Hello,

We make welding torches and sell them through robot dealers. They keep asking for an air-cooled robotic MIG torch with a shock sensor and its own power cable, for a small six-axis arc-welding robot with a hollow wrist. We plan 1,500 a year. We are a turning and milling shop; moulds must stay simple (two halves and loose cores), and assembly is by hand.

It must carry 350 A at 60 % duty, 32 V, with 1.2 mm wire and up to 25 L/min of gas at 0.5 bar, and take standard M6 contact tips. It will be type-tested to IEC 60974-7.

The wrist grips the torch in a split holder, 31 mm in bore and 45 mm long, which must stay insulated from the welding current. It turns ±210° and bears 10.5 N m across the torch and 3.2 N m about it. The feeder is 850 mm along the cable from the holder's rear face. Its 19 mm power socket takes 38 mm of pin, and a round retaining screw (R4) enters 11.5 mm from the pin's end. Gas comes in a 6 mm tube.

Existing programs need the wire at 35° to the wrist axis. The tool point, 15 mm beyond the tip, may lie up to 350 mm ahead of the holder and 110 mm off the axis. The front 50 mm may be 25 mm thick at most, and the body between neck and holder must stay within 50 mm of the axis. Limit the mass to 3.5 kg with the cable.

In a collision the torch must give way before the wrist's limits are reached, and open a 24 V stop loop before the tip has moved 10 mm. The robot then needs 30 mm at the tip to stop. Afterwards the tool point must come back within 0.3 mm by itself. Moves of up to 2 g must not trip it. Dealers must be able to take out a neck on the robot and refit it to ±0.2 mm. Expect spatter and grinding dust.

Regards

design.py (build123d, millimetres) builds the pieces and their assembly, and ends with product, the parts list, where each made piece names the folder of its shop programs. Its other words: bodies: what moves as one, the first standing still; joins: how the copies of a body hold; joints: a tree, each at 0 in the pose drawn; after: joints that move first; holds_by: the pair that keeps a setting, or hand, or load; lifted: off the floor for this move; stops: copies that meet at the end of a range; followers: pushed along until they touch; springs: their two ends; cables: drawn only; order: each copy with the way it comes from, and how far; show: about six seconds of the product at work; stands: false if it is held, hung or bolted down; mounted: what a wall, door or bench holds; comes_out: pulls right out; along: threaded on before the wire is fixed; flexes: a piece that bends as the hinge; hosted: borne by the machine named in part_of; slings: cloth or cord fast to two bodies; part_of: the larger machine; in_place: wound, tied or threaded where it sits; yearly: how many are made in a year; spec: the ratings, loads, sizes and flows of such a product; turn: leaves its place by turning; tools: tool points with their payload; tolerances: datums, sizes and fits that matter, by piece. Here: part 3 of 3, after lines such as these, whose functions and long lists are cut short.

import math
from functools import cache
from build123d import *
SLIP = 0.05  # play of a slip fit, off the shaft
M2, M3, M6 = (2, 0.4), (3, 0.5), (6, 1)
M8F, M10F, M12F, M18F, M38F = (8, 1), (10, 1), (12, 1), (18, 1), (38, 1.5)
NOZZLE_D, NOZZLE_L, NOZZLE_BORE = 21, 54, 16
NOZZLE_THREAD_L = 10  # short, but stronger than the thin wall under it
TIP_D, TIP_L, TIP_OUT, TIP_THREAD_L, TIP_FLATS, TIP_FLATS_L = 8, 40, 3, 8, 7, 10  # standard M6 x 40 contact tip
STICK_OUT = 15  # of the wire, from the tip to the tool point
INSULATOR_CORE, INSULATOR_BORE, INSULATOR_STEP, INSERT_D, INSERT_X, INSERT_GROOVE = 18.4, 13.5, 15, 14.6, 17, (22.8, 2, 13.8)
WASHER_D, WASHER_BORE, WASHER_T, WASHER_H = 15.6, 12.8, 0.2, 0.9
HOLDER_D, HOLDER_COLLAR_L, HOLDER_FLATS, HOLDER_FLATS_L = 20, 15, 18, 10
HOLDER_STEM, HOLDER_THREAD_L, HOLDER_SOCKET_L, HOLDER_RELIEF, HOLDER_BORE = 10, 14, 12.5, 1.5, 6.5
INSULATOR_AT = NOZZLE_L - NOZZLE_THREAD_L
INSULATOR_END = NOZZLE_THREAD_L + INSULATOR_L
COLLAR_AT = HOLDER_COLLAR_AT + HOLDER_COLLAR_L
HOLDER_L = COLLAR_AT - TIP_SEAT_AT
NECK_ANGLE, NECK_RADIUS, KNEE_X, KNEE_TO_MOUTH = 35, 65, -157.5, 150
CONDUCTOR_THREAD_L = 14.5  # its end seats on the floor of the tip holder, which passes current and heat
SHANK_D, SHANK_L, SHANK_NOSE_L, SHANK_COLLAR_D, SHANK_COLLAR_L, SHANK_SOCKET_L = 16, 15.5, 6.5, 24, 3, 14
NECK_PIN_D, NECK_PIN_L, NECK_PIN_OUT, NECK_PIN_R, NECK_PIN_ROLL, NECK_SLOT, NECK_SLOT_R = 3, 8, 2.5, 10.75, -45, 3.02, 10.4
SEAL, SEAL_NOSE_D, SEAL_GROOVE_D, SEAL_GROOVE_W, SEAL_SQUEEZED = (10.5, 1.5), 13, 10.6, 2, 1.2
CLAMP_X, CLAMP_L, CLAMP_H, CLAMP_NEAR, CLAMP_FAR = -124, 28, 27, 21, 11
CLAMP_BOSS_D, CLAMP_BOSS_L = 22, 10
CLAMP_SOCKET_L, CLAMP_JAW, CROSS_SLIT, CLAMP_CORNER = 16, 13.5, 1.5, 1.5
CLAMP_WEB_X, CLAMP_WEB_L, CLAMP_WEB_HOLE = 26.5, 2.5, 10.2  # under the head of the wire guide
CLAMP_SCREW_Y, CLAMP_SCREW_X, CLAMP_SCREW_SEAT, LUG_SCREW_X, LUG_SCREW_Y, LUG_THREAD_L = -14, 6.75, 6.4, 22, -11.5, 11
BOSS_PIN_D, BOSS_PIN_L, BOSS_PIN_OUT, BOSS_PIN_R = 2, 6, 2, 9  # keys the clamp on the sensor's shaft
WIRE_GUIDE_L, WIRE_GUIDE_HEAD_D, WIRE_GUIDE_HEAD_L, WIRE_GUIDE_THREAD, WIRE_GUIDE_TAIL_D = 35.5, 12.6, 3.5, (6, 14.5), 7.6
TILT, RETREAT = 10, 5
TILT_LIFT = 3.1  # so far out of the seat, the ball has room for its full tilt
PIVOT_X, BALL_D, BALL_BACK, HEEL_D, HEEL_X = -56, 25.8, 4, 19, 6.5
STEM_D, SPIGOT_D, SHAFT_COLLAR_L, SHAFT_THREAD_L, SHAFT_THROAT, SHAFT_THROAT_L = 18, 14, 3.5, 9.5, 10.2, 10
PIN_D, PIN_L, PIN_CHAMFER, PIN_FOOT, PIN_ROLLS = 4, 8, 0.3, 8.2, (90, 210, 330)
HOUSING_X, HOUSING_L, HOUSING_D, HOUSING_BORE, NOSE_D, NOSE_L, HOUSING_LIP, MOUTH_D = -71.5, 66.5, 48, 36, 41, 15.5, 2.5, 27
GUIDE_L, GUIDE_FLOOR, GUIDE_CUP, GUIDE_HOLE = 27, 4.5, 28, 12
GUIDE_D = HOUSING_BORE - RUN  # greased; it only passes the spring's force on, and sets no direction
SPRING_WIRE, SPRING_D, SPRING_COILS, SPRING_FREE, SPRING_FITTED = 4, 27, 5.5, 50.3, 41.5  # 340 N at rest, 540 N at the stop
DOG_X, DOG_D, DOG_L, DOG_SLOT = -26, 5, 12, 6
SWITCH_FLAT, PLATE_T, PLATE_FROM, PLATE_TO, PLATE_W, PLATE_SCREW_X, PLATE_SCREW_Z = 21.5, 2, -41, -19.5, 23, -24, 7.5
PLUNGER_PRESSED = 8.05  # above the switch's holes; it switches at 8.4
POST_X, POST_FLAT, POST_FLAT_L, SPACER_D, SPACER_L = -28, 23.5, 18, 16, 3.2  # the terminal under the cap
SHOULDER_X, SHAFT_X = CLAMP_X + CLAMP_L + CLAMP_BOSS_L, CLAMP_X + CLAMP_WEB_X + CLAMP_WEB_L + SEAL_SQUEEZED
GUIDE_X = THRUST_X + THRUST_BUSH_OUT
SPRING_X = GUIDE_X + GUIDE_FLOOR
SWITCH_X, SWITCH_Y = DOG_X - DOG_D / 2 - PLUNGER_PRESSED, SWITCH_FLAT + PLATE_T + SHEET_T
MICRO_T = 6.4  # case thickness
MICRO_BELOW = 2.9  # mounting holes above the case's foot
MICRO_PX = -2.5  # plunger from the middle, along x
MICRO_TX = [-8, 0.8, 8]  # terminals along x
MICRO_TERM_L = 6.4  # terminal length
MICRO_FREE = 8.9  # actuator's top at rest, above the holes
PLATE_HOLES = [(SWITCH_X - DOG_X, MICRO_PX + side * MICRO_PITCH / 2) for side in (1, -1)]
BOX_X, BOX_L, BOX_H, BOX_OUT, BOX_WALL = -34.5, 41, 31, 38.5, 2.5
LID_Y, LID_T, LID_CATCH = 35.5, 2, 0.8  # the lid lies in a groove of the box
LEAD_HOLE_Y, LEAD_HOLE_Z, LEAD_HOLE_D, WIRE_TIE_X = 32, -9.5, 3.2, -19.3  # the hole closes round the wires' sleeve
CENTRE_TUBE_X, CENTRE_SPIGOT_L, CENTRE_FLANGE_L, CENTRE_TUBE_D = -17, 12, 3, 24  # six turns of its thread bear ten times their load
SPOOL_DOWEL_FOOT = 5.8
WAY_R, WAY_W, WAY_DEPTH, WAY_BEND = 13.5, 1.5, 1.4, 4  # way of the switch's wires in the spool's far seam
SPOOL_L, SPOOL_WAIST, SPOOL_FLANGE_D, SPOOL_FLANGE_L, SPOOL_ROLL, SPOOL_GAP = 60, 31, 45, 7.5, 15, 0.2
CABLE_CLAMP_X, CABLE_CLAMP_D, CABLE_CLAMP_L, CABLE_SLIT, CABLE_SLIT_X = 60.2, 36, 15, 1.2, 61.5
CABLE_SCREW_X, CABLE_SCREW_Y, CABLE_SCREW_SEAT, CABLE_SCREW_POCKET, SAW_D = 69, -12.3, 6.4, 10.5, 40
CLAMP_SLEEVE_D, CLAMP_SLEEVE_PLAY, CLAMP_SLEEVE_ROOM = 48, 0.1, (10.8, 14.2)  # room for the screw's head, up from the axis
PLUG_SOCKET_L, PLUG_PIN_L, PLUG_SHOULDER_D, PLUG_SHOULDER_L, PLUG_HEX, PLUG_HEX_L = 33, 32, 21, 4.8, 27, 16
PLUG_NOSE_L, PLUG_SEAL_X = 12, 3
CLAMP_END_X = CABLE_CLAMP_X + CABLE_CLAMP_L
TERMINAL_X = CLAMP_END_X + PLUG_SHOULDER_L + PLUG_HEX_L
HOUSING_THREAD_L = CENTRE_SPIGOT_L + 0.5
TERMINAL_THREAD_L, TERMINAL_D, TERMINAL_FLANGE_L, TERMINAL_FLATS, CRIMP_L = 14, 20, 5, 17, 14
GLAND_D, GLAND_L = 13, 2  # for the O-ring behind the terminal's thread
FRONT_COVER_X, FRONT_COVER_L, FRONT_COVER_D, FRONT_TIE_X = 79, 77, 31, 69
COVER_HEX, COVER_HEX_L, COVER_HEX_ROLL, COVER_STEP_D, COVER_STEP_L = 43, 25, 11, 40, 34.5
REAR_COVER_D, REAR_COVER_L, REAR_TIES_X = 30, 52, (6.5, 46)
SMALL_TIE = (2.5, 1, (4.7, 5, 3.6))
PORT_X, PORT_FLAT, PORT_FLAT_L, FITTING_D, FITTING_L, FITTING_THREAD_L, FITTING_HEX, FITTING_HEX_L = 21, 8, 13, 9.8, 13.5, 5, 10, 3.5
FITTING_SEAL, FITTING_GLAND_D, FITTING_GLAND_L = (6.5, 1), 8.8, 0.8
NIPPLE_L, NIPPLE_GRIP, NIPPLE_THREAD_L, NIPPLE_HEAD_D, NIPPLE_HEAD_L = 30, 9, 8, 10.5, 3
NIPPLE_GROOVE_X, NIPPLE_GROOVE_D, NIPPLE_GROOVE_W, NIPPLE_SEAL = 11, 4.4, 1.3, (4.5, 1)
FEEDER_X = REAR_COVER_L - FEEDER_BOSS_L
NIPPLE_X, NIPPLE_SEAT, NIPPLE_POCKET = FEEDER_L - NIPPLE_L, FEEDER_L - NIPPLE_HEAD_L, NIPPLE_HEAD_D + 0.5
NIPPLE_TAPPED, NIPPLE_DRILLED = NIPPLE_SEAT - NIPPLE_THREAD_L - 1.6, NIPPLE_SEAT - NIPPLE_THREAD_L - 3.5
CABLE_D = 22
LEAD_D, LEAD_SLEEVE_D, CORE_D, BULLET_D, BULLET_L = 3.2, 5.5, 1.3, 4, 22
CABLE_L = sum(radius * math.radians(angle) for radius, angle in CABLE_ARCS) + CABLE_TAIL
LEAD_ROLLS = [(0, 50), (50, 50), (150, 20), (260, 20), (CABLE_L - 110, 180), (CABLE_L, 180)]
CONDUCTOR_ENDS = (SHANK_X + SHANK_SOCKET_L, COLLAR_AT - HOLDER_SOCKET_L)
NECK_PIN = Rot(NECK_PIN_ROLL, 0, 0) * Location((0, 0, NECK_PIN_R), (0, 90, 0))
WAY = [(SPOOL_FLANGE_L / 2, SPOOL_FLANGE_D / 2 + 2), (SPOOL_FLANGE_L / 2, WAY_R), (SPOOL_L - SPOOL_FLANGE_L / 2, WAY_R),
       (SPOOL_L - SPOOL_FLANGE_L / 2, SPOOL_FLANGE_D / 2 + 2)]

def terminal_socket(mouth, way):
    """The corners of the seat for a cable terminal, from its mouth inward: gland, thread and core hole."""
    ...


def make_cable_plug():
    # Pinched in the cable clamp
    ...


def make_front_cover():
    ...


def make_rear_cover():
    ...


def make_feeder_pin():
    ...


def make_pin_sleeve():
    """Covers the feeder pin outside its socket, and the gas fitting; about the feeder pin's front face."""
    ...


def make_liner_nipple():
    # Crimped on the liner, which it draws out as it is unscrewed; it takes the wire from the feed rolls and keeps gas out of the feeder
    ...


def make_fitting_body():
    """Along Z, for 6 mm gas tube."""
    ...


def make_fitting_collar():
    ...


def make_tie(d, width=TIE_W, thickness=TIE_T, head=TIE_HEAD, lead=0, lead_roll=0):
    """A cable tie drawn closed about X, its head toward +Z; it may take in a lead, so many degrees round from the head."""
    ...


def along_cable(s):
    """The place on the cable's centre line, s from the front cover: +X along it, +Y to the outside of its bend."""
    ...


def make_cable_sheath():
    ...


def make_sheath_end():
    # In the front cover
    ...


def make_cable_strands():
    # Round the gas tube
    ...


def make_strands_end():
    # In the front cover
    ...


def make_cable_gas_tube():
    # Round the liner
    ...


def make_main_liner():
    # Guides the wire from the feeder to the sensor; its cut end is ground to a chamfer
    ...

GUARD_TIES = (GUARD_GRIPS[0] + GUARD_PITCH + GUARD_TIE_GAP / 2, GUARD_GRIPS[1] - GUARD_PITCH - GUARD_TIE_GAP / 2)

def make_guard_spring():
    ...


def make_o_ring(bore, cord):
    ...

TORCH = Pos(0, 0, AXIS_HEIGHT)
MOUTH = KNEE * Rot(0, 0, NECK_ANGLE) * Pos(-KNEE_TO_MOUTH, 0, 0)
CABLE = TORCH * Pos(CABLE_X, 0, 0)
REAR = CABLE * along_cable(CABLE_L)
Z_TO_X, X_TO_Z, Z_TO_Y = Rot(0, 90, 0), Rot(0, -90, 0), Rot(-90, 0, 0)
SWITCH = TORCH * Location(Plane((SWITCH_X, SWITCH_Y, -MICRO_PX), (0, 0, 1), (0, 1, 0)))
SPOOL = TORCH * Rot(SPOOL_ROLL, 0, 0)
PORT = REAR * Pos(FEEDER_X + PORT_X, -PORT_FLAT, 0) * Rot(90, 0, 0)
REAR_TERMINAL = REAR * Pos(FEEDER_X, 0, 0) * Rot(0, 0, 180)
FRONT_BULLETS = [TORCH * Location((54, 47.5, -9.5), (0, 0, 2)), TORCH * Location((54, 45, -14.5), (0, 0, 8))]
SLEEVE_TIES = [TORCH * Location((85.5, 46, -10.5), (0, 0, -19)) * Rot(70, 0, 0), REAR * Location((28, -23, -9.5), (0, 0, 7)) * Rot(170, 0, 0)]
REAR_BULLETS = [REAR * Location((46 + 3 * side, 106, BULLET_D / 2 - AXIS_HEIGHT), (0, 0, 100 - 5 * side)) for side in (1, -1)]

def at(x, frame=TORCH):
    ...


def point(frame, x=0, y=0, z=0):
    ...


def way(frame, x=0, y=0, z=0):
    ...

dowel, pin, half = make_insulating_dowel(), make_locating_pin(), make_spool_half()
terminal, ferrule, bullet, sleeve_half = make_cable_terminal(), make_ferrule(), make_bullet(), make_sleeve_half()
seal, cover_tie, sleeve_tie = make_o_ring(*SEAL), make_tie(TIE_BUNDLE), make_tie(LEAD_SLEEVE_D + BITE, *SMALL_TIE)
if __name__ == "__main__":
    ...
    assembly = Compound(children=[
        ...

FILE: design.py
        SPOOL * Pos(SPOOL_L / 2, 0, -SPOOL_DOWEL_FOOT) * Z_TO_X * dowel,  # Insulating dowel-3
        SPOOL * half,  # Spool half-1
        at(SPOOL_L, SPOOL) * Rot(0, 180, 0) * half,  # Spool half-2
        at(CLAMP_END_X - PLUG_PIN_L) * Rot(90 - COVER_HEX_ROLL, 0, 0) * make_cable_plug(),  # Cable plug-1
        at(CLAMP_END_X - PLUG_PIN_L + PLUG_SEAL_X + SEAL_GROOVE_W / 2) * Z_TO_X * seal,  # Shank seal-2
        *[place * terminal for place in (at(TERMINAL_X), REAR_TERMINAL)],  # Cable terminal
        *[at(-GLAND_L / 2, place) * Z_TO_X * seal for place in (at(TERMINAL_X), REAR_TERMINAL)],  # Terminal seal
        *[at(TERMINAL_FLANGE_L, place) * ferrule for place in (at(TERMINAL_X), REAR_TERMINAL)],  # Ferrule
        at(FRONT_COVER_X) * Rot(-COVER_HEX_ROLL, 0, 0) * make_front_cover(),  # Front cover-1
        at(FRONT_COVER_X + FRONT_TIE_X) * Rot(85, 0, 0) * cover_tie,  # Cover tie-1
        *[TORCH * Rot(roll, 0, 0) * sleeve_half for roll in (0, 180)],  # Sleeve half
        at(CABLE_SCREW_X) * Rot(100, 0, 0) * make_tie(CLAMP_SLEEVE_D),  # Clamp tie-1
        CABLE * make_cable_sheath(),  # Cable sheath-1
        CABLE * make_sheath_end(),  # Sheath end-1
        CABLE * make_cable_strands(),  # Cable strands-1
        CABLE * make_strands_end(),  # Strands end-1
        CABLE * make_cable_gas_tube(),  # Cable gas tube-1
        CABLE * make_main_liner(),  # Main liner-1
        CABLE * make_guard_spring(),  # Guard spring-1
        CABLE * along_cable(GUARD_TIES[0]) * make_tie(CABLE_D, *SMALL_TIE, LEAD_D, -90 - LEAD_ROLLS[0][1]),  # Front guard tie-1
        CABLE * along_cable(GUARD_TIES[1]) * Rot(90, 0, 0) * make_tie(CABLE_D, *SMALL_TIE, LEAD_SLEEVE_D),  # Rear guard tie-1
        *[place * sleeve_tie for place in SLEEVE_TIES],  # Sleeve tie
        REAR * make_rear_cover(),  # Rear cover-1
        *[at(x, REAR) * Rot(80, 0, 0) * cover_tie for x in REAR_TIES_X],  # Cover tie
        at(FEEDER_X, REAR) * make_feeder_pin(),  # Feeder pin-1
        at(FEEDER_X, REAR) * make_pin_sleeve(),  # Pin sleeve-1
        at(FEEDER_X + NIPPLE_X, REAR) * make_liner_nipple(),  # Liner nipple-1
        at(FEEDER_X + NIPPLE_X + NIPPLE_GROOVE_X + NIPPLE_GROOVE_W / 2, REAR) * Z_TO_X * make_o_ring(*NIPPLE_SEAL),  # Nipple seal-1
        PORT * make_fitting_body(),  # Gas fitting-1
        PORT * make_fitting_collar(),  # Gas fitting collar-1
        PORT * Pos(0, 0, FITTING_GLAND_L / 2) * make_o_ring(*FITTING_SEAL),  # Gas fitting seal-1
        *[place * bullet for place in FRONT_BULLETS + REAR_BULLETS],  # Bullet terminal
    ])


def thread(male, size, start, end, axis=(1, 0, 0), through=(0, 0, 0)):
    ends = [list(Vector(through) + Vector(axis) * k) for k in (start, end)]
    return {"male": male, "d": size[0], "pitch": size[1], "from": ends[0], "to": ends[1]}


def terminal_thread(mouth, way):
    return thread(False, M12F, *[corner[0] for corner in terminal_socket(mouth, way)[3:5]])


def made(name, material, finish, **more):
    return {name: {"folder": name.lower().replace(" ", "_"), "material": material, "finish": finish, **more}}


def bought(name, sold_as, material, finish, grams, **more):
    return {name: {"bought": sold_as, "material": material, "finish": finish, "grams": grams, **more}}


def put(*copies, by, travel):
    return {"put": list(copies), "from": by, "travel": travel}


def stop(body, frame, x=0, y=0, z=0, toward=(1, 0, 0)):
    """A point of a cable, and its direction there."""
    return [body, point(frame, x, y, z), way(frame, *toward)]


def lead_in_guard(s):
    """The sensor lead lies on the cable, inside the guard."""
    (s0, a0), (s1, a1) = next(pair for pair in zip(LEAD_ROLLS, LEAD_ROLLS[1:]) if s <= pair[1][0])
    place = CABLE * along_cable(s) * Rot(-a0 - (a1 - a0) * (s - s0) / (s1 - s0), 0, 0)
    return stop("cable", place, y=(CABLE_D + (LEAD_SLEEVE_D if s > CABLE_L - 75 else LEAD_D)) / 2)


BRASS, LAMINATE, RUBBER, BLACK_RUBBER = "brass C360", "phenolic laminate", "rubber CR", "#2b2c2e rubber"
ALLOY_STEEL, MICROSWITCH = "alloy steel 42CrMo4", "subminiature microswitch 20 x 10 x 6.4, 5 A 250 V, solder"
POWER_CABLE, STRAP = "coaxial MIG power cable 60 mm2, 350 A, 22 mm", "braided copper strap 60 mm2 with pressed ends, in glass-cloth sleeve"
GAS_FITTING = "push-in fitting M6, 6 mm tube, straight, 10 bar"
FRONT, BACK, TOP, BELOW, FAR, NEAR = [-1, 0, 0], [1, 0, 0], [0, 0, 1], [0, 0, -1], [0, 1, 0], [0, -1, 0]
AHEAD, BEHIND = way(MOUTH, -1), way(REAR, 1)
SPOOL_UP = way(SPOOL, z=1)
PIVOT = point(at(PIVOT_X))
SPIGOT_SKIN = [(SHAFT_X + SHOULDER_X) / 2 - PIVOT_X, 0, (SPIGOT_D - SLIP) / 2]
HOLDER_STEM_L = HOLDER_L - HOLDER_COLLAR_L
CONDUCTOR_END = Rot(0, 0, NECK_ANGLE) * Pos(CONDUCTOR_ENDS[1] - KNEE_TO_MOUTH, 0, 0)

FRONT_SLEEVE = [stop("sensor", SLEEVE_TIES[0], -5), stop("sensor", SLEEVE_TIES[0], 3), stop("sensor", TORCH, 110, 36.5, -13, (1, -0.42, -0.08)),
                stop("cable", TORCH, 140, 22, -15, (1, -0.5, 0)), stop("cable", TORCH, 158, 13, -13.5, (1, -0.5, 0.13))]
REAR_SLEEVE = [lead_in_guard(CABLE_L - 70), lead_in_guard(CABLE_L - 45), lead_in_guard(GUARD_TIES[1]), stop("cable", REAR, -3, -18.3, -2.5, (1, -0.4, -0.25)),
               stop("cable", REAR, 14, -23.5, -7.5, (1, -0.1, -0.25)), stop("cable", SLEEVE_TIES[1], -1.5), stop("cable", SLEEVE_TIES[1], 6)]
LEAD_TAIL = [stop("cable", REAR, 51, -9, -19, (0.6, 1, -0.5)), stop("cable", REAR, 59, 18, -24, (0.05, 1, 0)),
             stop("cable", REAR, 57.5, 49, -24, (-0.15, 1, 0)),
             stop("cable", REAR, 49.5, 96, -24, (-0.18, 1, 0))]


def to_spool(across=0):
    # From the switch's box to the spool's front flange
    return [*[stop("sensor", TORCH, x, LEAD_HOLE_Y, LEAD_HOLE_Z + across) for x in (BOX_X + BOX_L / 2 - BOX_WALL, -12)],
            stop("sensor", SPOOL, WAY[0][0], SPOOL_FLANGE_D / 2 + 5 + across, -5, (0, 0, 1)),
            stop("sensor", SPOOL, WAY[0][0], SPOOL_FLANGE_D / 2, across, (0, -1, 0))]


def from_spool(across=0):
    # From the spool's rear flange toward the lead's terminals, clear of the holder
    return [stop("sensor", SPOOL, WAY[3][0], SPOOL_FLANGE_D / 2, across, (0, 1, 0)),
            stop("sensor", SPOOL, WAY[3][0], SPOOL_FLANGE_D / 2 + 5 + across, -5, (0, 0, -1)), stop("sensor", SPOOL, WAY[3][0], 27.5 + across, -18, (0, 0, -1))]


def switch_wire(tag_z, across, bullet):
    # From a tag of the switch, out of its box and through the spool's seam to the lead's terminal
    tag, level, (front, rear) = SWITCH_X - MICRO_BELOW - MICRO_TERM_L, SWITCH_Y + MICRO_T / 2, (WAY[1][0], WAY[2][0])
    seam = [stop("sensor", SPOOL, front, WAY_R + WAY_BEND, across, (0, -1, 0)), stop("sensor", SPOOL, front + WAY_BEND, WAY_R, across),
            stop("sensor", SPOOL, rear - WAY_BEND, WAY_R, across), stop("sensor", SPOOL, rear, WAY_R + WAY_BEND, across, (0, 1, 0))]
    return [stop("sensor", TORCH, tag, level, tag_z, (-1, 0, 0)), stop("sensor", TORCH, tag, LID_Y - 1, tag_z),
            stop("sensor", TORCH, WIRE_TIE_X - 2, LEAD_HOLE_Y, LEAD_HOLE_Z + across), *to_spool(across), *seam, *from_spool(across),
            stop("sensor", TORCH, 48, 40 + across, -20, (-0.5, 1, 0.3)), stop("sensor", bullet)]


product = {
    "name": "Robotic MIG welding torch with shock sensor",
    "yearly": 1500,
    "part_of": "six-axis arc-welding robot",
    "stands": False,
    "mounted": ["Feeder pin-1"],  # the wrist holds the spool too, and turns with it
    "pieces": {
        **made("Nozzle", "copper", "chrome", threads=[thread(False, M18F, NOZZLE_L, INSULATOR_AT)]),
        **made("Contact tip", "copper", "copper", threads=[thread(True, M6, TIP_L - TIP_THREAD_L + 2, TIP_L)]),
        **made("Tip holder", BRASS, "brass", threads=[
            thread(False, M6, 0, TIP_THREAD_L + 1), thread(True, M12F, HOLDER_STEM_L - HOLDER_THREAD_L, HOLDER_STEM_L - 2),
            thread(False, M12F, HOLDER_L, HOLDER_L - HOLDER_SOCKET_L + HOLDER_RELIEF)]),
        **made("Insulator", "bakelite", "#55504a plastic"),
        **made("Insulator shell", BRASS, "chrome", threads=[thread(True, M18F, 0, NOZZLE_THREAD_L - 2)]),
        **made("Insulator insert", BRASS, "brass", threads=[thread(False, M12F, INSULATOR_END - WASHER_H, INSERT_X)]),
        **made("Neck collar", "PTFE", "black plastic"),
        **made("Holder sleeve", "PTFE", "black plastic"),
        # The tube is half hard, 200 MPa
        **made("Conductor tube", "copper", "copper", threads=[thread(True, M12F, 0, CONDUCTOR_THREAD_L, way(CONDUCTOR_END, 1), point(CONDUCTOR_END))]),
        **made("Neck shank", BRASS, "brass"),
        **made("Wire guide", ALLOY_STEEL, "blackened steel", threads=[thread(True, M10F, *WIRE_GUIDE_THREAD)]),
        **made("Neck clamp", BRASS, "brass", threads=[
            thread(False, M6, CROSS_SLIT / 2, CLAMP_H / 2, TOP, (CLAMP_SCREW_X, CLAMP_SCREW_Y, 0)),
            thread(False, M6, CLAMP_H / 2, CLAMP_H / 2 - LUG_THREAD_L, TOP, (LUG_SCREW_X, LUG_SCREW_Y, 0))]),
        # The clamp reaches 150 C at full duty: its joints are all metal, and cover and bellows are silicone
        **made("Clamp cover", "silicone", BLACK_RUBBER),
        **made("Clamp sheet", "silicone", BLACK_RUBBER),
        **made("Screw plug", "silicone", BLACK_RUBBER),
        **made("Seat bush", LAMINATE, "#a8734b plastic"),
        **made("Thrust bush", LAMINATE, "#a8734b plastic"),
        **made("Insulating dowel", LAMINATE, "#a8734b plastic"),
        **made("Sensor shaft", ALLOY_STEEL, "steel", threads=[thread(False, M10F, SHAFT_X - PIVOT_X, SHAFT_X - PIVOT_X + SHAFT_THREAD_L)]),
        **made("Seat", "bearing steel 100Cr6", "ground steel"),
        **made("Housing", BRASS, "brass", threads=[
            thread(False, M38F, HOUSING_L, HOUSING_L - HOUSING_THREAD_L), thread(False, M6, POST_FLAT, HOUSING_BORE / 2, TOP, (POST_X - HOUSING_X, 0, 0)),
            *[thread(False, M3, SWITCH_FLAT, HOUSING_BORE / 2 - 1, FAR, (PLATE_SCREW_X - HOUSING_X, 0, side * PLATE_SCREW_Z)) for side in (1, -1)]]),
        **made("Spring guide", "free-cutting steel 11SMnPb30", "blackened steel", threads=[
            thread(False, M3, side * GUIDE_D / 2, side * GUIDE_CUP / 2, FAR, (DOG_X - GUIDE_X, 0, 0)) for side in (1, -1)]),
        **made("Sensor spring", "spring steel", "blackened steel"),
        **made("Dog", "stainless steel 303", "stainless steel"),
        **made("Switch plate", "stainless steel 304", "stainless steel", threads=[thread(False, M2, PLATE_T, 0, TOP, (x, y, 0)) for x, y in PLATE_HOLES]),
        **made("Switch sheet", "PET", "white plastic"),
        **made("Sensor cover", RUBBER, BLACK_RUBBER),
        **made("Switch lid", RUBBER, BLACK_RUBBER),
        **made("Terminal spacer", "copper", "copper"),
        **made("Terminal cap", RUBBER, BLACK_RUBBER),
        **made("Bellows", "silicone", BLACK_RUBBER),
        **made("Bellows ring", "stainless steel 304", "stainless steel"),
        **made("Guide tube", BRASS, "brass"),
        **made("Centre tube", BRASS, "brass", threads=[
            thread(True, M38F, CENTRE_TUBE_X, CENTRE_TUBE_X + CENTRE_SPIGOT_L - 3),
            thread(False, M6, -CABLE_SLIT / 2, -13, TOP, (CABLE_SCREW_X, CABLE_SCREW_Y, 0))]),
        **made("Spool half", LAMINATE, "#a8734b plastic"),
        **made("Cable plug", BRASS, "brass", threads=[terminal_thread(PLUG_PIN_L + PLUG_SHOULDER_L + PLUG_HEX_L, -1)]),
        **made("Cable terminal", BRASS, "brass", threads=[thread(True, M12F, -GLAND_L, -TERMINAL_THREAD_L)]),
        **made("Ferrule", "copper", "copper"),
        **made("Front cover", RUBBER, BLACK_RUBBER),
        **made("Sleeve half", RUBBER, BLACK_RUBBER),
        **made("Guard spring", "spring steel", "#4a4644 steel", flexible=True),
        **made("Rear cover", RUBBER, BLACK_RUBBER),
        **made("Pin sleeve", RUBBER, BLACK_RUBBER),
        **made("Feeder pin", BRASS, "brass", threads=[
            terminal_thread(0, 1), thread(False, M8F, NIPPLE_SEAT, NIPPLE_TAPPED), thread(False, M6, -PORT_FLAT, -1, FAR, (PORT_X, 0, 0))]),
        **made("Liner nipple", BRASS, "brass", threads=[thread(True, M8F, NIPPLE_SEAT - NIPPLE_X - NIPPLE_THREAD_L, NIPPLE_SEAT - NIPPLE_X - 2)]),
        **made("Locating pin", "bearing steel 100Cr6", "ground steel"),
        **bought("Welding wire", "welding wire ER70S-6, 1.2 mm", "steel", "copper", 0.8, prop=True),
        **bought("Orifice", "ceramic gas orifice for 350 A torches", "ceramic", "white ceramic", 3),
        **bought("Wave washer", "wave spring washer for bearing 625, 15.6 x 12.8 x 0.2, 20 N", "spring steel", "bright steel", 0.1, flexible=True),
        **bought("Glass sleeve", "braided silica-glass sleeving 12 mm, 1000 C", "glass cloth", "#efefe8 fabric", 4),
        **bought("Neck skin", "black silicone rubber tube 14 x 18, 200 C", "silicone", "black plastic", 9),
        **bought("Neck liner", "steel coil liner 2.0 x 4.2, for 0.9 to 1.2 mm wire", "spring steel", "steel", 13, flexible=True),
        **bought("Main liner", "sheathed steel coil liner 2.0 x 4.2, for 0.9 to 1.2 mm wire", "spring steel", "red plastic", 55, flexible=True),
        **bought("Neck pin", "hardened dowel pin 3 m6 x 8, steel, ISO 8734", "hardened steel, 60 HRC", "ground steel", 0.4),
        **bought("Boss pin", "hardened dowel pin 2 m6 x 6, steel, ISO 8734", "hardened steel, 60 HRC", "ground steel", 0.15),
        **bought("Thrust washer", "hardened thrust washer AS 1024, 10 x 24 x 1", "hardened steel, 60 HRC", "ground steel", 3),
        **bought("Tag boot", "heat-shrink sleeve 4.8/1.6, 7 long", "rubber", "black plastic", 0.03),
        **bought("Switch case", MICROSWITCH, "pbt", "black plastic", 1.3),
        **bought("Switch plunger", MICROSWITCH, "pbt", "red plastic", 0.02),
        **bought("Switch terminals", MICROSWITCH, "brass", "silver-plated", 0.28),
        **bought("Strap sleeve", STRAP, "glass cloth", "#c9cbd2 fabric", 3),
        **bought("Strap braid", STRAP, "flat copper braid", "copper", 56),
        **bought("Post lug", STRAP, "copper, tinned", "tin", 12),
        **bought("Clamp lug", STRAP, "copper, tinned", "tin", 12),
        **bought("Small band", "stainless ear clamp 25.5 x 7", "stainless steel 304", "stainless steel", 4, flexible=True),
        **bought("Large band", "stainless ear clamp 45 x 7", "stainless steel 304", "stainless steel", 6, flexible=True),
        # The five pieces below are one length of cable; they are parted only to draw its layers and its twist
        **bought("Cable sheath", POWER_CABLE, "rubber CR", "#3a3a3c rubber", 162),
        **bought("Sheath end", POWER_CABLE, "rubber CR", "#3a3a3c rubber", 8),
        **bought("Cable strands", POWER_CABLE, "copper", "copper", 394),
        **bought("Strands end", POWER_CABLE, "copper", "copper", 26),
        **bought("Cable gas tube", POWER_CABLE, "rubber NBR", "white rubber", 36),
        **bought("Cover tie", "black cable tie 3.6 x 140", "pa66", "black plastic", 0.6, flexible=True),
        **bought("Clamp tie", "black cable tie 3.6 x 200", "pa66", "black plastic", 0.8, flexible=True),
        **bought("Front guard tie", "black cable tie 2.5 x 160", "pa66", "black plastic", 0.3, flexible=True),
        **bought("Rear guard tie", "black cable tie 2.5 x 200", "pa66", "black plastic", 0.3, flexible=True),
        **bought("Sleeve tie", "black cable tie 2.5 x 100", "pa66", "black plastic", 0.1, flexible=True),
        **bought("Wire tie", "natural cable tie 2.5 x 100", "pa66", "white plastic", 0.1),
        **bought("Gas fitting", GAS_FITTING, "brass", "nickel", 6, threads=[thread(True, M6, 0, -FITTING_THREAD_L, TOP)]),
        **bought("Gas fitting collar", GAS_FITTING, "pom", "black plastic", 0.3),
        **bought("Gas fitting seal", GAS_FITTING, "rubber NBR", "black rubber", 0.02),
        **bought("Spring washer", "spring lock washer M6, DIN 7980, square section, 6.1 x 9.9 x 1.6", "zinc steel", "zinc steel", 0.5),
        **bought("Bullet terminal", "bullet connector 2.5 mm in its sleeve, 0.5 mm2", "brass", "#e6e6dc plastic", 0.8),
        "Shank seal": {"bought": "ORING 10.5x1.5", "material": "rubber FKM"},
        "Spigot seal": {"bought": "ORING 10.5x1.5", "material": "rubber FKM"},
        "Sensor seal": {"bought": "ORING 8x2.5", "material": "rubber FKM"},
        "Terminal seal": {"bought": "ORING 10.5x1.5", "material": "rubber FKM"},
        "Nipple seal": {"bought": "ORING 4.5x1", "material": "rubber NBR"},
        "Pinch screw": {"bought": "ISO4762 M6x16", "finish": "stainless steel"},
        "Lug screw": {"bought": "ISO7380 M6x16"},
        "Terminal screw": {"bought": "ISO4017 M6x16"},
        # The small screws go in with thread lock; those of the plate once the switch is set
        "Dog screw": {"bought": "ISO7380 M3x16"},
        "Key screw": {"bought": "ISO4762 M3x4"},

        "Plate screw": {"bought": "ISO7380 M3x6"},
        "Switch screw": {"bought": "ISO4762 M2x10"},
        "Switch washer": {"bought": "ISO7089 M2"},
    },
    "bodies": {
        "cable": [],
        "sensor": [
            "Housing-1", "Seat bush-1", "Seat-1", "Insulating dowel-1", "Centre tube-1", "Guide tube-1", "Sensor spring-1", "Switch plate-1", "Plate screw-1",
            "Plate screw-2", "Switch sheet-1", "Switch case-1", "Switch terminals-1", "Tag boot-1", "Tag boot-2", "Tag boot-3", "Switch washer-1",
            "Switch washer-2", "Switch screw-1", "Switch screw-2", "Wire tie-1", "Sensor cover-1", "Switch lid-1", "Terminal spacer-1", "Post lug-1",
            "Spring washer-4", "Terminal screw-1", "Terminal cap-1", "Strap sleeve-1", "Strap braid-1", "Bellows-1", "Bellows ring-1", "Large band-1",
            "Insulating dowel-2", "Insulating dowel-3", "Spool half-1", "Spool half-2", "Spring washer-2", "Pinch screw-2", "Cable plug-1", "Shank seal-2",
            "Cable terminal-1", "Terminal seal-1", "Ferrule-1", "Strands end-1", "Front cover-1", "Cover tie-1", "Bullet terminal-1", "Bullet terminal-2",
            "Sleeve tie-1", "Sleeve half-1", "Sleeve half-2", "Clamp tie-1"],
        # The O-ring at the ball's centre slides straight along the guide tube, and the ball swings about it
        "centre": ["Sensor seal-1"],
        "neck": [
            "Sensor shaft-1", "Locating pin-1", "Locating pin-2", "Locating pin-3", "Spigot seal-1", "Boss pin-1", "Neck clamp-1", "Neck pin-1",
            "Clamp cover-1", "Spring washer-1", "Pinch screw-1", "Clamp lug-1", "Spring washer-3", "Lug screw-1", "Small band-1", "Neck shank-1",
            "Shank seal-1", "Conductor tube-1", "Glass sleeve-1", "Neck skin-1", "Neck liner-1", "Wire guide-1", "Neck collar-1", "Tip holder-1",
            "Wave washer-1", "Insulator-1", "Insulator shell-1", "Insulator insert-1", "Contact tip-1", "Orifice-1", "Nozzle-1",
            "Holder sleeve-1", "Clamp sheet-1", "Screw plug-1"],
        "guide": ["Spring guide-1", "Thrust bush-1", "Thrust washer-1", "Key screw-1", "Dog-1", "Dog screw-1"],
        "plunger": ["Switch plunger-1"],
        "wire": ["Welding wire-1"],
    },
    "joins": [
        ["Insulator-1", "Insulator shell-1", "overmould"], ["Insulator-1", "Insulator insert-1", "overmould"],
        ["Conductor tube-1", "Neck shank-1", "solder"],  # tin-silver: a braze would anneal the copper where the neck is bent hardest
        ["Neck skin-1", "Glass sleeve-1", "press"],
        ["Neck shank-1", "Neck clamp-1", "clamp"],
        ["Clamp cover-1", "Neck clamp-1", "press"], ["Neck pin-1", "Neck clamp-1", "press"],
        ["Clamp sheet-1", "Neck clamp-1", "glue"], ["Screw plug-1", "Pinch screw-1", "press"], ["Screw plug-1", "Clamp cover-1", "press"],
        *[[f"Locating pin-{k}", "Sensor shaft-1", "press"] for k in (1, 2, 3)],
        ["Seat bush-1", "Housing-1", "glue"], ["Seat-1", "Seat bush-1", "glue"],  # epoxy; the dowel alone bears the torque that lifts the pins
        ["Thrust bush-1", "Spring guide-1", "glue"], ["Thrust washer-1", "Thrust bush-1", "glue"],
        *[[f"Insulating dowel-{k}", piece, "glue"] for k, piece in enumerate(["Housing-1", "Centre tube-1", "Centre tube-1"], 1)],
        ["Spool half-1", "Centre tube-1", "glue"], ["Spool half-2", "Centre tube-1", "glue"],
        ["Centre tube-1", "Housing-1", "glue"],  # screwed home to 40 N m with thread lock; the shoulder stays dry for the current
        # Screwed home to 20 N m with thread lock, six times what the cable's twist puts on them; the shoulders stay dry for the current
        ["Cable terminal-1", "Cable plug-1", "glue"], ["Cable terminal-2", "Feeder pin-1", "glue"],
        ["Guide tube-1", "Centre tube-1", "press"],
        *[[f"Tag boot-{k}", "Switch terminals-1", "crimp"] for k in (1, 2, 3)],  # shrunk on by heat
        ["Sensor cover-1", "Housing-1", "press"], ["Switch lid-1", "Sensor cover-1", "snap"], ["Terminal cap-1", "Terminal screw-1", "snap"],
        ["Bellows-1", "Housing-1", "clamp"], ["Bellows-1", "Neck clamp-1", "clamp"],
        ["Large band-1", "Bellows-1", "clamp"], ["Small band-1", "Bellows-1", "clamp"],
        # The braid is crimped in its lugs; the sleeve only slides over their barrels
        *[[lug, piece, "crimp"] for lug in ("Post lug-1", "Clamp lug-1") for piece in ("Strap sleeve-1", "Strap braid-1")],
        ["Cable plug-1", "Centre tube-1", "clamp"], ["Front cover-1", "Sheath end-1", "press"],
        *[[f"Ferrule-{k}", f"Cable terminal-{k}", "crimp"] for k in (1, 2)],
        *[[f"{piece}-{k}", strands, "crimp"] for k, strands in ((1, "Strands end-1"), (2, "Cable strands-1")) for piece in ("Ferrule", "Cable terminal")],
        ["Front cover-1", "Cable plug-1", "press"], ["Rear cover-1", "Feeder pin-1", "press"], ["Rear cover-1", "Cable sheath-1", "press"],
        *[join for k in (1, 2) for join in ([f"Sleeve half-{k}", "Centre tube-1", "clamp"], ["Clamp tie-1", f"Sleeve half-{k}", "tie"])],
        ["Pin sleeve-1", "Feeder pin-1", "press"],
        ["Cover tie-1", "Front cover-1", "tie"], ["Cover tie-2", "Rear cover-1", "tie"], ["Cover tie-3", "Rear cover-1", "tie"],
        ["Front guard tie-1", "Cable sheath-1", "tie"], ["Rear guard tie-1", "Cable sheath-1", "tie"], ["Guard spring-1", "Cable sheath-1", "clamp"],
        ["Liner nipple-1", "Main liner-1", "crimp"],
    ],
    "joints": [
        # The arm's last axis turns the torch. There is no hinge: the whole cable takes the twist, with its guard and lead
        {"name": "twist", "type": "hinge", "on": "cable", "moves": "sensor", "at": point(at(TERMINAL_X)), "axis": FRONT, "range": [-210, 210],
         "flexes": "Sheath end-1", "hosted": True, "lifted": True},
        # The neck gives way straight back, or in any direction; as it tilts or rolls, its pins lift it out of the seat
        {"name": "shock", "type": "slide", "on": "sensor", "moves": "centre", "at": PIVOT, "axis": BACK, "range": [0, RETREAT], "lifted": True},
        {"name": "ball", "type": "ball", "on": "centre", "moves": "neck", "at": PIVOT, "axis": BACK, "after": {"shock": TILT_LIFT},
         "range": {"tilt": [-TILT, TILT], "lean": [-TILT, TILT], "turn": [-TILT, TILT]}, "holds_by": ["Locating pin-1", "Seat-1"], "lifted": True},
        {"name": "guide", "type": "slide", "on": "sensor", "moves": "guide", "at": point(at(GUIDE_X)), "axis": BACK, "range": [0, RETREAT]},
        {"name": "switch", "type": "slide", "on": "sensor", "moves": "plunger", "at": point(SWITCH, MICRO_PX, PLUNGER_PRESSED, MICRO_T / 2), "axis": BACK,
         "range": [0, MICRO_FREE - PLUNGER_PRESSED]},
        # The feeder pushes endless wire through both liners; only a length in the nozzle's straight is drawn
        {"name": "feed", "type": "slide", "on": "neck", "moves": "wire", "at": point(MOUTH), "axis": AHEAD, "range": [0, COLLAR_AT], "comes_out": True,
         "holds_by": "load"},
    ],
    "followers": [{"joint": "guide", "between": ["Thrust washer-1", "Sensor shaft-1"], "toward": -1},
                  {"joint": "switch", "between": ["Switch plunger-1", "Dog-1"], "toward": 1}],
    "stops": [{"joint": "shock", "at": 0, "between": ["Locating pin-1", "Seat-1"]},
              {"joint": "guide", "at": RETREAT, "between": ["Spring guide-1", "Centre tube-1"]},
              *[{"joint": joint, "at": angle, "between": ["Sensor shaft-1", "Seat bush-1"]} for joint in ("ball.tilt", "ball.lean") for angle in (-TILT, TILT)]],
    "springs": [{"copy": "Sensor spring-1", "from": ["guide", point(at(SPRING_X))], "to": ["sensor", point(at(SPRING_X + SPRING_FITTED))]}],
    "slings": [["Strap sleeve-1", "sensor", "neck"], ["Strap braid-1", "sensor", "neck"], ["Bellows-1", "sensor", "neck"]],
    "tools": [{"on": "Contact tip-1", "at": point(MOUTH, -TIP_OUT - STICK_OUT), "payload_kg": 0}],
    # Welding rail, 350 A at 32 V from the power source: feeder pin, terminal, strands, terminal, plug, centre tube, housing, spacer, strap, neck clamp,
    # shank, conductor tube, tip holder, tip, wire; it returns through the work.
    # Stop loop, 24 V at 10 mA from the robot's controller: rear bullet terminals, two-core lead, front bullet terminals, COM and NO of the switch,
    # which the dog holds closed. A blow or a broken lead opens it.
    "cables": [
        {"d": LEAD_D, "finish": "black rubber",
         "through": FRONT_SLEEVE + [lead_in_guard(s) for s in (GUARD_TIES[0], *range(50, round(CABLE_L) - 80, 25))] + REAR_SLEEVE + LEAD_TAIL},
        *[{"d": LEAD_SLEEVE_D, "finish": "white fabric", "through": sleeve} for sleeve in (FRONT_SLEEVE, REAR_SLEEVE)],
        *[{"d": CORE_D, "finish": "white plastic", "through": switch_wire(z - MICRO_PX, side * CORE_D / 2, bullet)}
          for z, side, bullet in zip(MICRO_TX[1::-1], (1, -1), FRONT_BULLETS)],
        *[{"d": LEAD_HOLE_D, "finish": "black fabric", "through": sleeve} for sleeve in (to_spool(), from_spool())],
        *[{"d": CORE_D, "finish": "white plastic", "through": [stop("sensor", bullet, BULLET_L), FRONT_SLEEVE[0]]} for bullet in FRONT_BULLETS],
        *[{"d": CORE_D, "finish": "white plastic", "through": [LEAD_TAIL[-1], stop("cable", bullet)]} for bullet in REAR_BULLETS],
    ],
    "order": [
        put("Housing-1", by=TOP, travel=60),
        {"group": "seat", "steps": [{"put": ["Seat bush-1"]}, put("Seat-1", by=BACK, travel=20)]},
        put("@seat", by=BACK, travel=70),
        put("Insulating dowel-1", by=FAR, travel=10),
        {"group": "shaft", "steps": [{"put": ["Sensor shaft-1"]}, put("Sensor seal-1", by=BACK, travel=10),
                                     *[put(f"Locating pin-{k}", by=way(Rot(roll, 0, 0), z=1), travel=8) for k, roll in enumerate(PIN_ROLLS, 1)]]},
        put("@shaft", by=BACK, travel=95),  # with MoS2 paste on its pins, ball and heel, and in the vees
        {"group": "guide", "steps": [{"put": ["Spring guide-1"]}, put("Thrust bush-1", by=FRONT, travel=5), put("Thrust washer-1", by=FRONT, travel=5)]},
        put("@guide", by=BACK, travel=50),
        put("Key screw-1", by=NEAR, travel=12),
        put("Sensor spring-1", by=BACK, travel=50),
        {"group": "centre", "steps": [{"put": ["Centre tube-1"]}, put("Guide tube-1", by=FRONT, travel=30)]},
        put("@centre", by=BACK, travel=60),
        put("Sensor cover-1", by=BACK, travel=135),
        {"group": "switch", "steps": [
            {"put": ["Switch plate-1"]}, put("Switch sheet-1", by=FAR, travel=5),
            put("Switch case-1", "Switch terminals-1", "Switch plunger-1", by=FAR, travel=10),
            put("Switch washer-1", "Switch washer-2", by=FAR, travel=5), put("Switch screw-1", "Switch screw-2", by=FAR, travel=12),
            put("Tag boot-1", "Tag boot-2", "Tag boot-3", by=FRONT, travel=8)]},
        put("@switch", by=FAR, travel=20),
        put("Dog-1", by=FAR, travel=30),
        put("Dog screw-1", by=FAR, travel=30),
        put("Plate screw-1", "Plate screw-2", by=FAR, travel=25),  # with a feeler gauge between dog and switch
        {"put": ["Wire tie-1"], "in_place": "tied"},
        put("Switch lid-1", by=FAR, travel=5),
        put("Terminal spacer-1", by=TOP, travel=12),
        put("Bellows-1", by=FRONT, travel=50),
        put("Large band-1", by=FRONT, travel=50),
        {"put": ["Bellows ring-1"], "in_place": "opened"},
        put("Small band-1", by=FRONT, travel=20),
        {"group": "clamp", "steps": [{"put": ["Neck clamp-1"]}, put("Neck pin-1", by=FRONT, travel=8), put("Boss pin-1", by=BACK, travel=6),
                                     put("Spigot seal-1", by=BACK, travel=12), put("Clamp sheet-1", by=BACK, travel=15)]},
        put("@clamp", by=FRONT, travel=25),
        put("Wire guide-1", by=FRONT, travel=62),  # with a long 6 mm key; undone, it frees clamp, bands and bellows again
        put("Strap sleeve-1", "Strap braid-1", "Post lug-1", "Clamp lug-1", by=TOP, travel=30),
        put("Spring washer-3", "Spring washer-4", by=TOP, travel=10),
        put("Lug screw-1", "Terminal screw-1", by=TOP, travel=20),
        put("Terminal cap-1", by=TOP, travel=12),
        {"group": "neck", "steps": [
            {"put": ["Conductor tube-1"]}, put("Neck shank-1", by=BACK, travel=15),
            *[{"put": [copy], "along": "Conductor tube-1"} for copy in ("Glass sleeve-1", "Neck skin-1")], {"put": ["Clamp cover-1"], "along": "Neck skin-1"},
            put("Neck collar-1", by=AHEAD, travel=25), put("Tip holder-1", by=AHEAD, travel=15), put("Shank seal-1", by=BACK, travel=5),
            {"put": ["Neck liner-1"], "in_place": "threaded"}]},
        put("@neck", by=FRONT, travel=75),
        put("Spring washer-1", by=BELOW, travel=15),
        put("Pinch screw-1", by=BELOW, travel=35),
        put("Screw plug-1", by=BELOW, travel=10),
        put("Holder sleeve-1", by=AHEAD, travel=65),
        put("Wave washer-1", by=AHEAD, travel=50),
        # The resin isn't pushed in: it is pressed hot in its mould, between shell and insert
        {"group": "insulator", "steps": [{"put": ["Insulator shell-1"]},
                                         *[put(copy, by=way(MOUTH, 1), travel=20) for copy in ("Insulator insert-1", "Insulator-1")]]},
        put("@insulator", by=AHEAD, travel=50),
        put("Contact tip-1", by=AHEAD, travel=10),
        put("Orifice-1", by=AHEAD, travel=50),
        put("Nozzle-1", by=AHEAD, travel=60),
        put("Insulating dowel-2", by=SPOOL_UP, travel=10),
        put("Insulating dowel-3", by=[-v for v in SPOOL_UP], travel=10),
        put("Spool half-1", by=SPOOL_UP, travel=30),  # the switch's wires are laid in its groove before the second half is bonded on
        put("Spool half-2", by=[-v for v in SPOOL_UP], travel=30),
        {"group": "cable", "steps": [
            {"put": ["Cable sheath-1", "Sheath end-1", "Cable strands-1", "Strands end-1", "Cable gas tube-1"]},
            # The covers stand pushed back along the cable until its ends are crimped and screwed on
            *[{"put": [copy], "along": "Cable sheath-1"} for copy in ("Guard spring-1", "Front cover-1", "Rear cover-1")],
            put("Ferrule-1", by=FRONT, travel=45), put("Cable terminal-1", by=FRONT, travel=60), put("Terminal seal-1", by=FRONT, travel=20),
            put("Cable plug-1", by=FRONT, travel=20), put("Shank seal-2", by=FRONT, travel=6),
            put("Ferrule-2", by=BEHIND, travel=45), put("Cable terminal-2", by=BEHIND, travel=60), put("Terminal seal-2", by=BEHIND, travel=20),
            put("Feeder pin-1", by=BEHIND, travel=20), put("Pin sleeve-1", by=BEHIND, travel=55),
            put("Gas fitting-1", "Gas fitting collar-1", "Gas fitting seal-1", by=way(REAR, y=-1), travel=10),
            {"put": ["Cover tie-1", "Cover tie-2", "Cover tie-3", "Front guard tie-1", "Rear guard tie-1"], "in_place": "tied"}]},
        put("@cable", by=BACK, travel=40),
        put("Spring washer-2", by=TOP, travel=15),
        put("Pinch screw-2", by=TOP, travel=30),
        put("Sleeve half-1", by=TOP, travel=30),
        put("Sleeve half-2", by=BELOW, travel=30),
        {"put": ["Clamp tie-1"], "in_place": "tied"},
        # The nipple is crimped on the liner first, and both are pushed in from the feeder's end
        {"put": ["Main liner-1"], "in_place": "threaded"},
        {"group": "nipple", "steps": [{"put": ["Liner nipple-1"]}, put("Nipple seal-1", by=way(REAR, -1), travel=14)]},
        put("@nipple", by=BEHIND, travel=34),
        put("Bullet terminal-1", "Bullet terminal-2", "Bullet terminal-3", "Bullet terminal-4", by=TOP, travel=10),
        {"put": ["Sleeve tie-1", "Sleeve tie-2"], "in_place": "tied"},
        put("Welding wire-1", by=AHEAD, travel=95),
    ],
    "show": [
        {"move": {"feed": STICK_OUT}, "seconds": 0.7},
        {"move": {"twist": 70}, "seconds": 1.2},
        {"move": {"twist": 0}, "seconds": 1},
        {"move": {"shock": TILT_LIFT, "ball.tilt": -TILT}, "seconds": 0.5},
        {"move": {"shock": 0, "ball.tilt": 0}, "seconds": 0.3},
        {"move": {"shock": TILT_LIFT, "ball.lean": TILT}, "seconds": 0.5},
        {"move": {"shock": 0, "ball.lean": 0}, "seconds": 0.3},
        {"move": {"shock": TILT_LIFT, "ball.turn": TILT}, "seconds": 0.4},
        {"move": {"shock": 0, "ball.turn": 0}, "seconds": 0.3},
        {"move": {"shock": RETREAT}, "seconds": 0.5},
        {"move": {"shock": 0, "feed": 0}, "seconds": 0.4},
    ],
    "tolerances": {
        "Housing": {"general": "ISO 2768-mK", "datums": [[HOUSING_L, 0, -HOUSING_D / 2 + 2], [HOUSING_L / 2, 0, -HOUSING_BORE / 2]], "features": [
            {"at": [HOUSING_L / 2, 0, -HOUSING_BORE / 2], "size": "H8", "ra": 1.6}]},
        "Spring guide": {"general": "ISO 2768-mK", "datums": [[GUIDE_L, 0, -GUIDE_CUP / 2 - 2], [GUIDE_L / 2, 0, -GUIDE_D / 2]], "features": [
            {"at": [GUIDE_L / 2, 0, -GUIDE_D / 2], "size": "h8", "ra": 1.6}]},
        "Neck shank": {"general": "ISO 2768-mK", "datums": [[SHANK_COLLAR_L, 0, -NECK_PIN_R], [SHANK_L / 2, 0, (SLIP - SHANK_D) / 2]], "features": [
            {"at": [SHANK_L / 2, 0, (SLIP - SHANK_D) / 2], "size": "js7"},
            *[{"at": [SHANK_COLLAR_L / 2, side * NECK_SLOT / 2, NECK_PIN_R + 0.4], "place": 0.01} for side in (1, -1)]]},
        # The spigot's length and its socket's depth set the squeeze of the O-ring between them
        "Neck clamp": {"general": "ISO 2768-mK", "datums": [[SHOULDER_X - CLAMP_X, 0, BOSS_PIN_R], [CLAMP_JAW / 2, SHANK_D / 2, 0]], "features": [
            {"at": [CLAMP_JAW / 2, SHANK_D / 2, 0], "size": "H7"}, {"at": point(NECK_PIN, z=2), "size": "H7", "position": 0.05},
            {"at": [CLAMP_L + CLAMP_BOSS_L / 2, SPIGOT_D / 2, 0], "size": "H7"}, {"at": [CLAMP_WEB_X + CLAMP_WEB_L, 0, SPIGOT_D / 2 - 1], "place": 0.05}]},
        "Sensor shaft": {"general": "ISO 2768-mK", "datums": [[SHOULDER_X - PIVOT_X, 0, BOSS_PIN_R], SPIGOT_SKIN], "features": [
            {"at": SPIGOT_SKIN, "size": "js8"}, {"at": [SHAFT_X - PIVOT_X, 0, SPIGOT_D / 2 - 1], "place": 0.05},
            *[{"at": point(Rot(roll, 0, 0), z=PIN_FOOT + 2), "size": "H7"} for roll in PIN_ROLLS]]},
        "Locating pin": {"general": "ISO 2768-mK", "datums": [[PIN_L / 4, 0, PIN_D / 2], [0, 0, PIN_D / 4]], "features": [
            {"at": [PIN_L / 4, 0, PIN_D / 2], "size": [0, 0.008], "ra": 0.4}]},
    },
    "spec": {
        "grams": 2930,
        "volts": 32,
        "mates": [["Tip holder-1", "M6"]],
        "flows": [{"of": "shielding gas", "bar": 0.5, "in": point(PORT, z=FITTING_L - 6), "out": point(MOUTH, 3, 6), "bore": 2}],
        # The host's wrist bears 3.2 N m about the torch, and 10.5 across it: 45 N at the nozzle
        "loads": [{"joint": "twist", "newton_metres": 3.2}, {"on": "Nozzle-1", "newtons": 45, "way": way(MOUTH, y=1), "at": point(MOUTH, 5)}],
    },
}
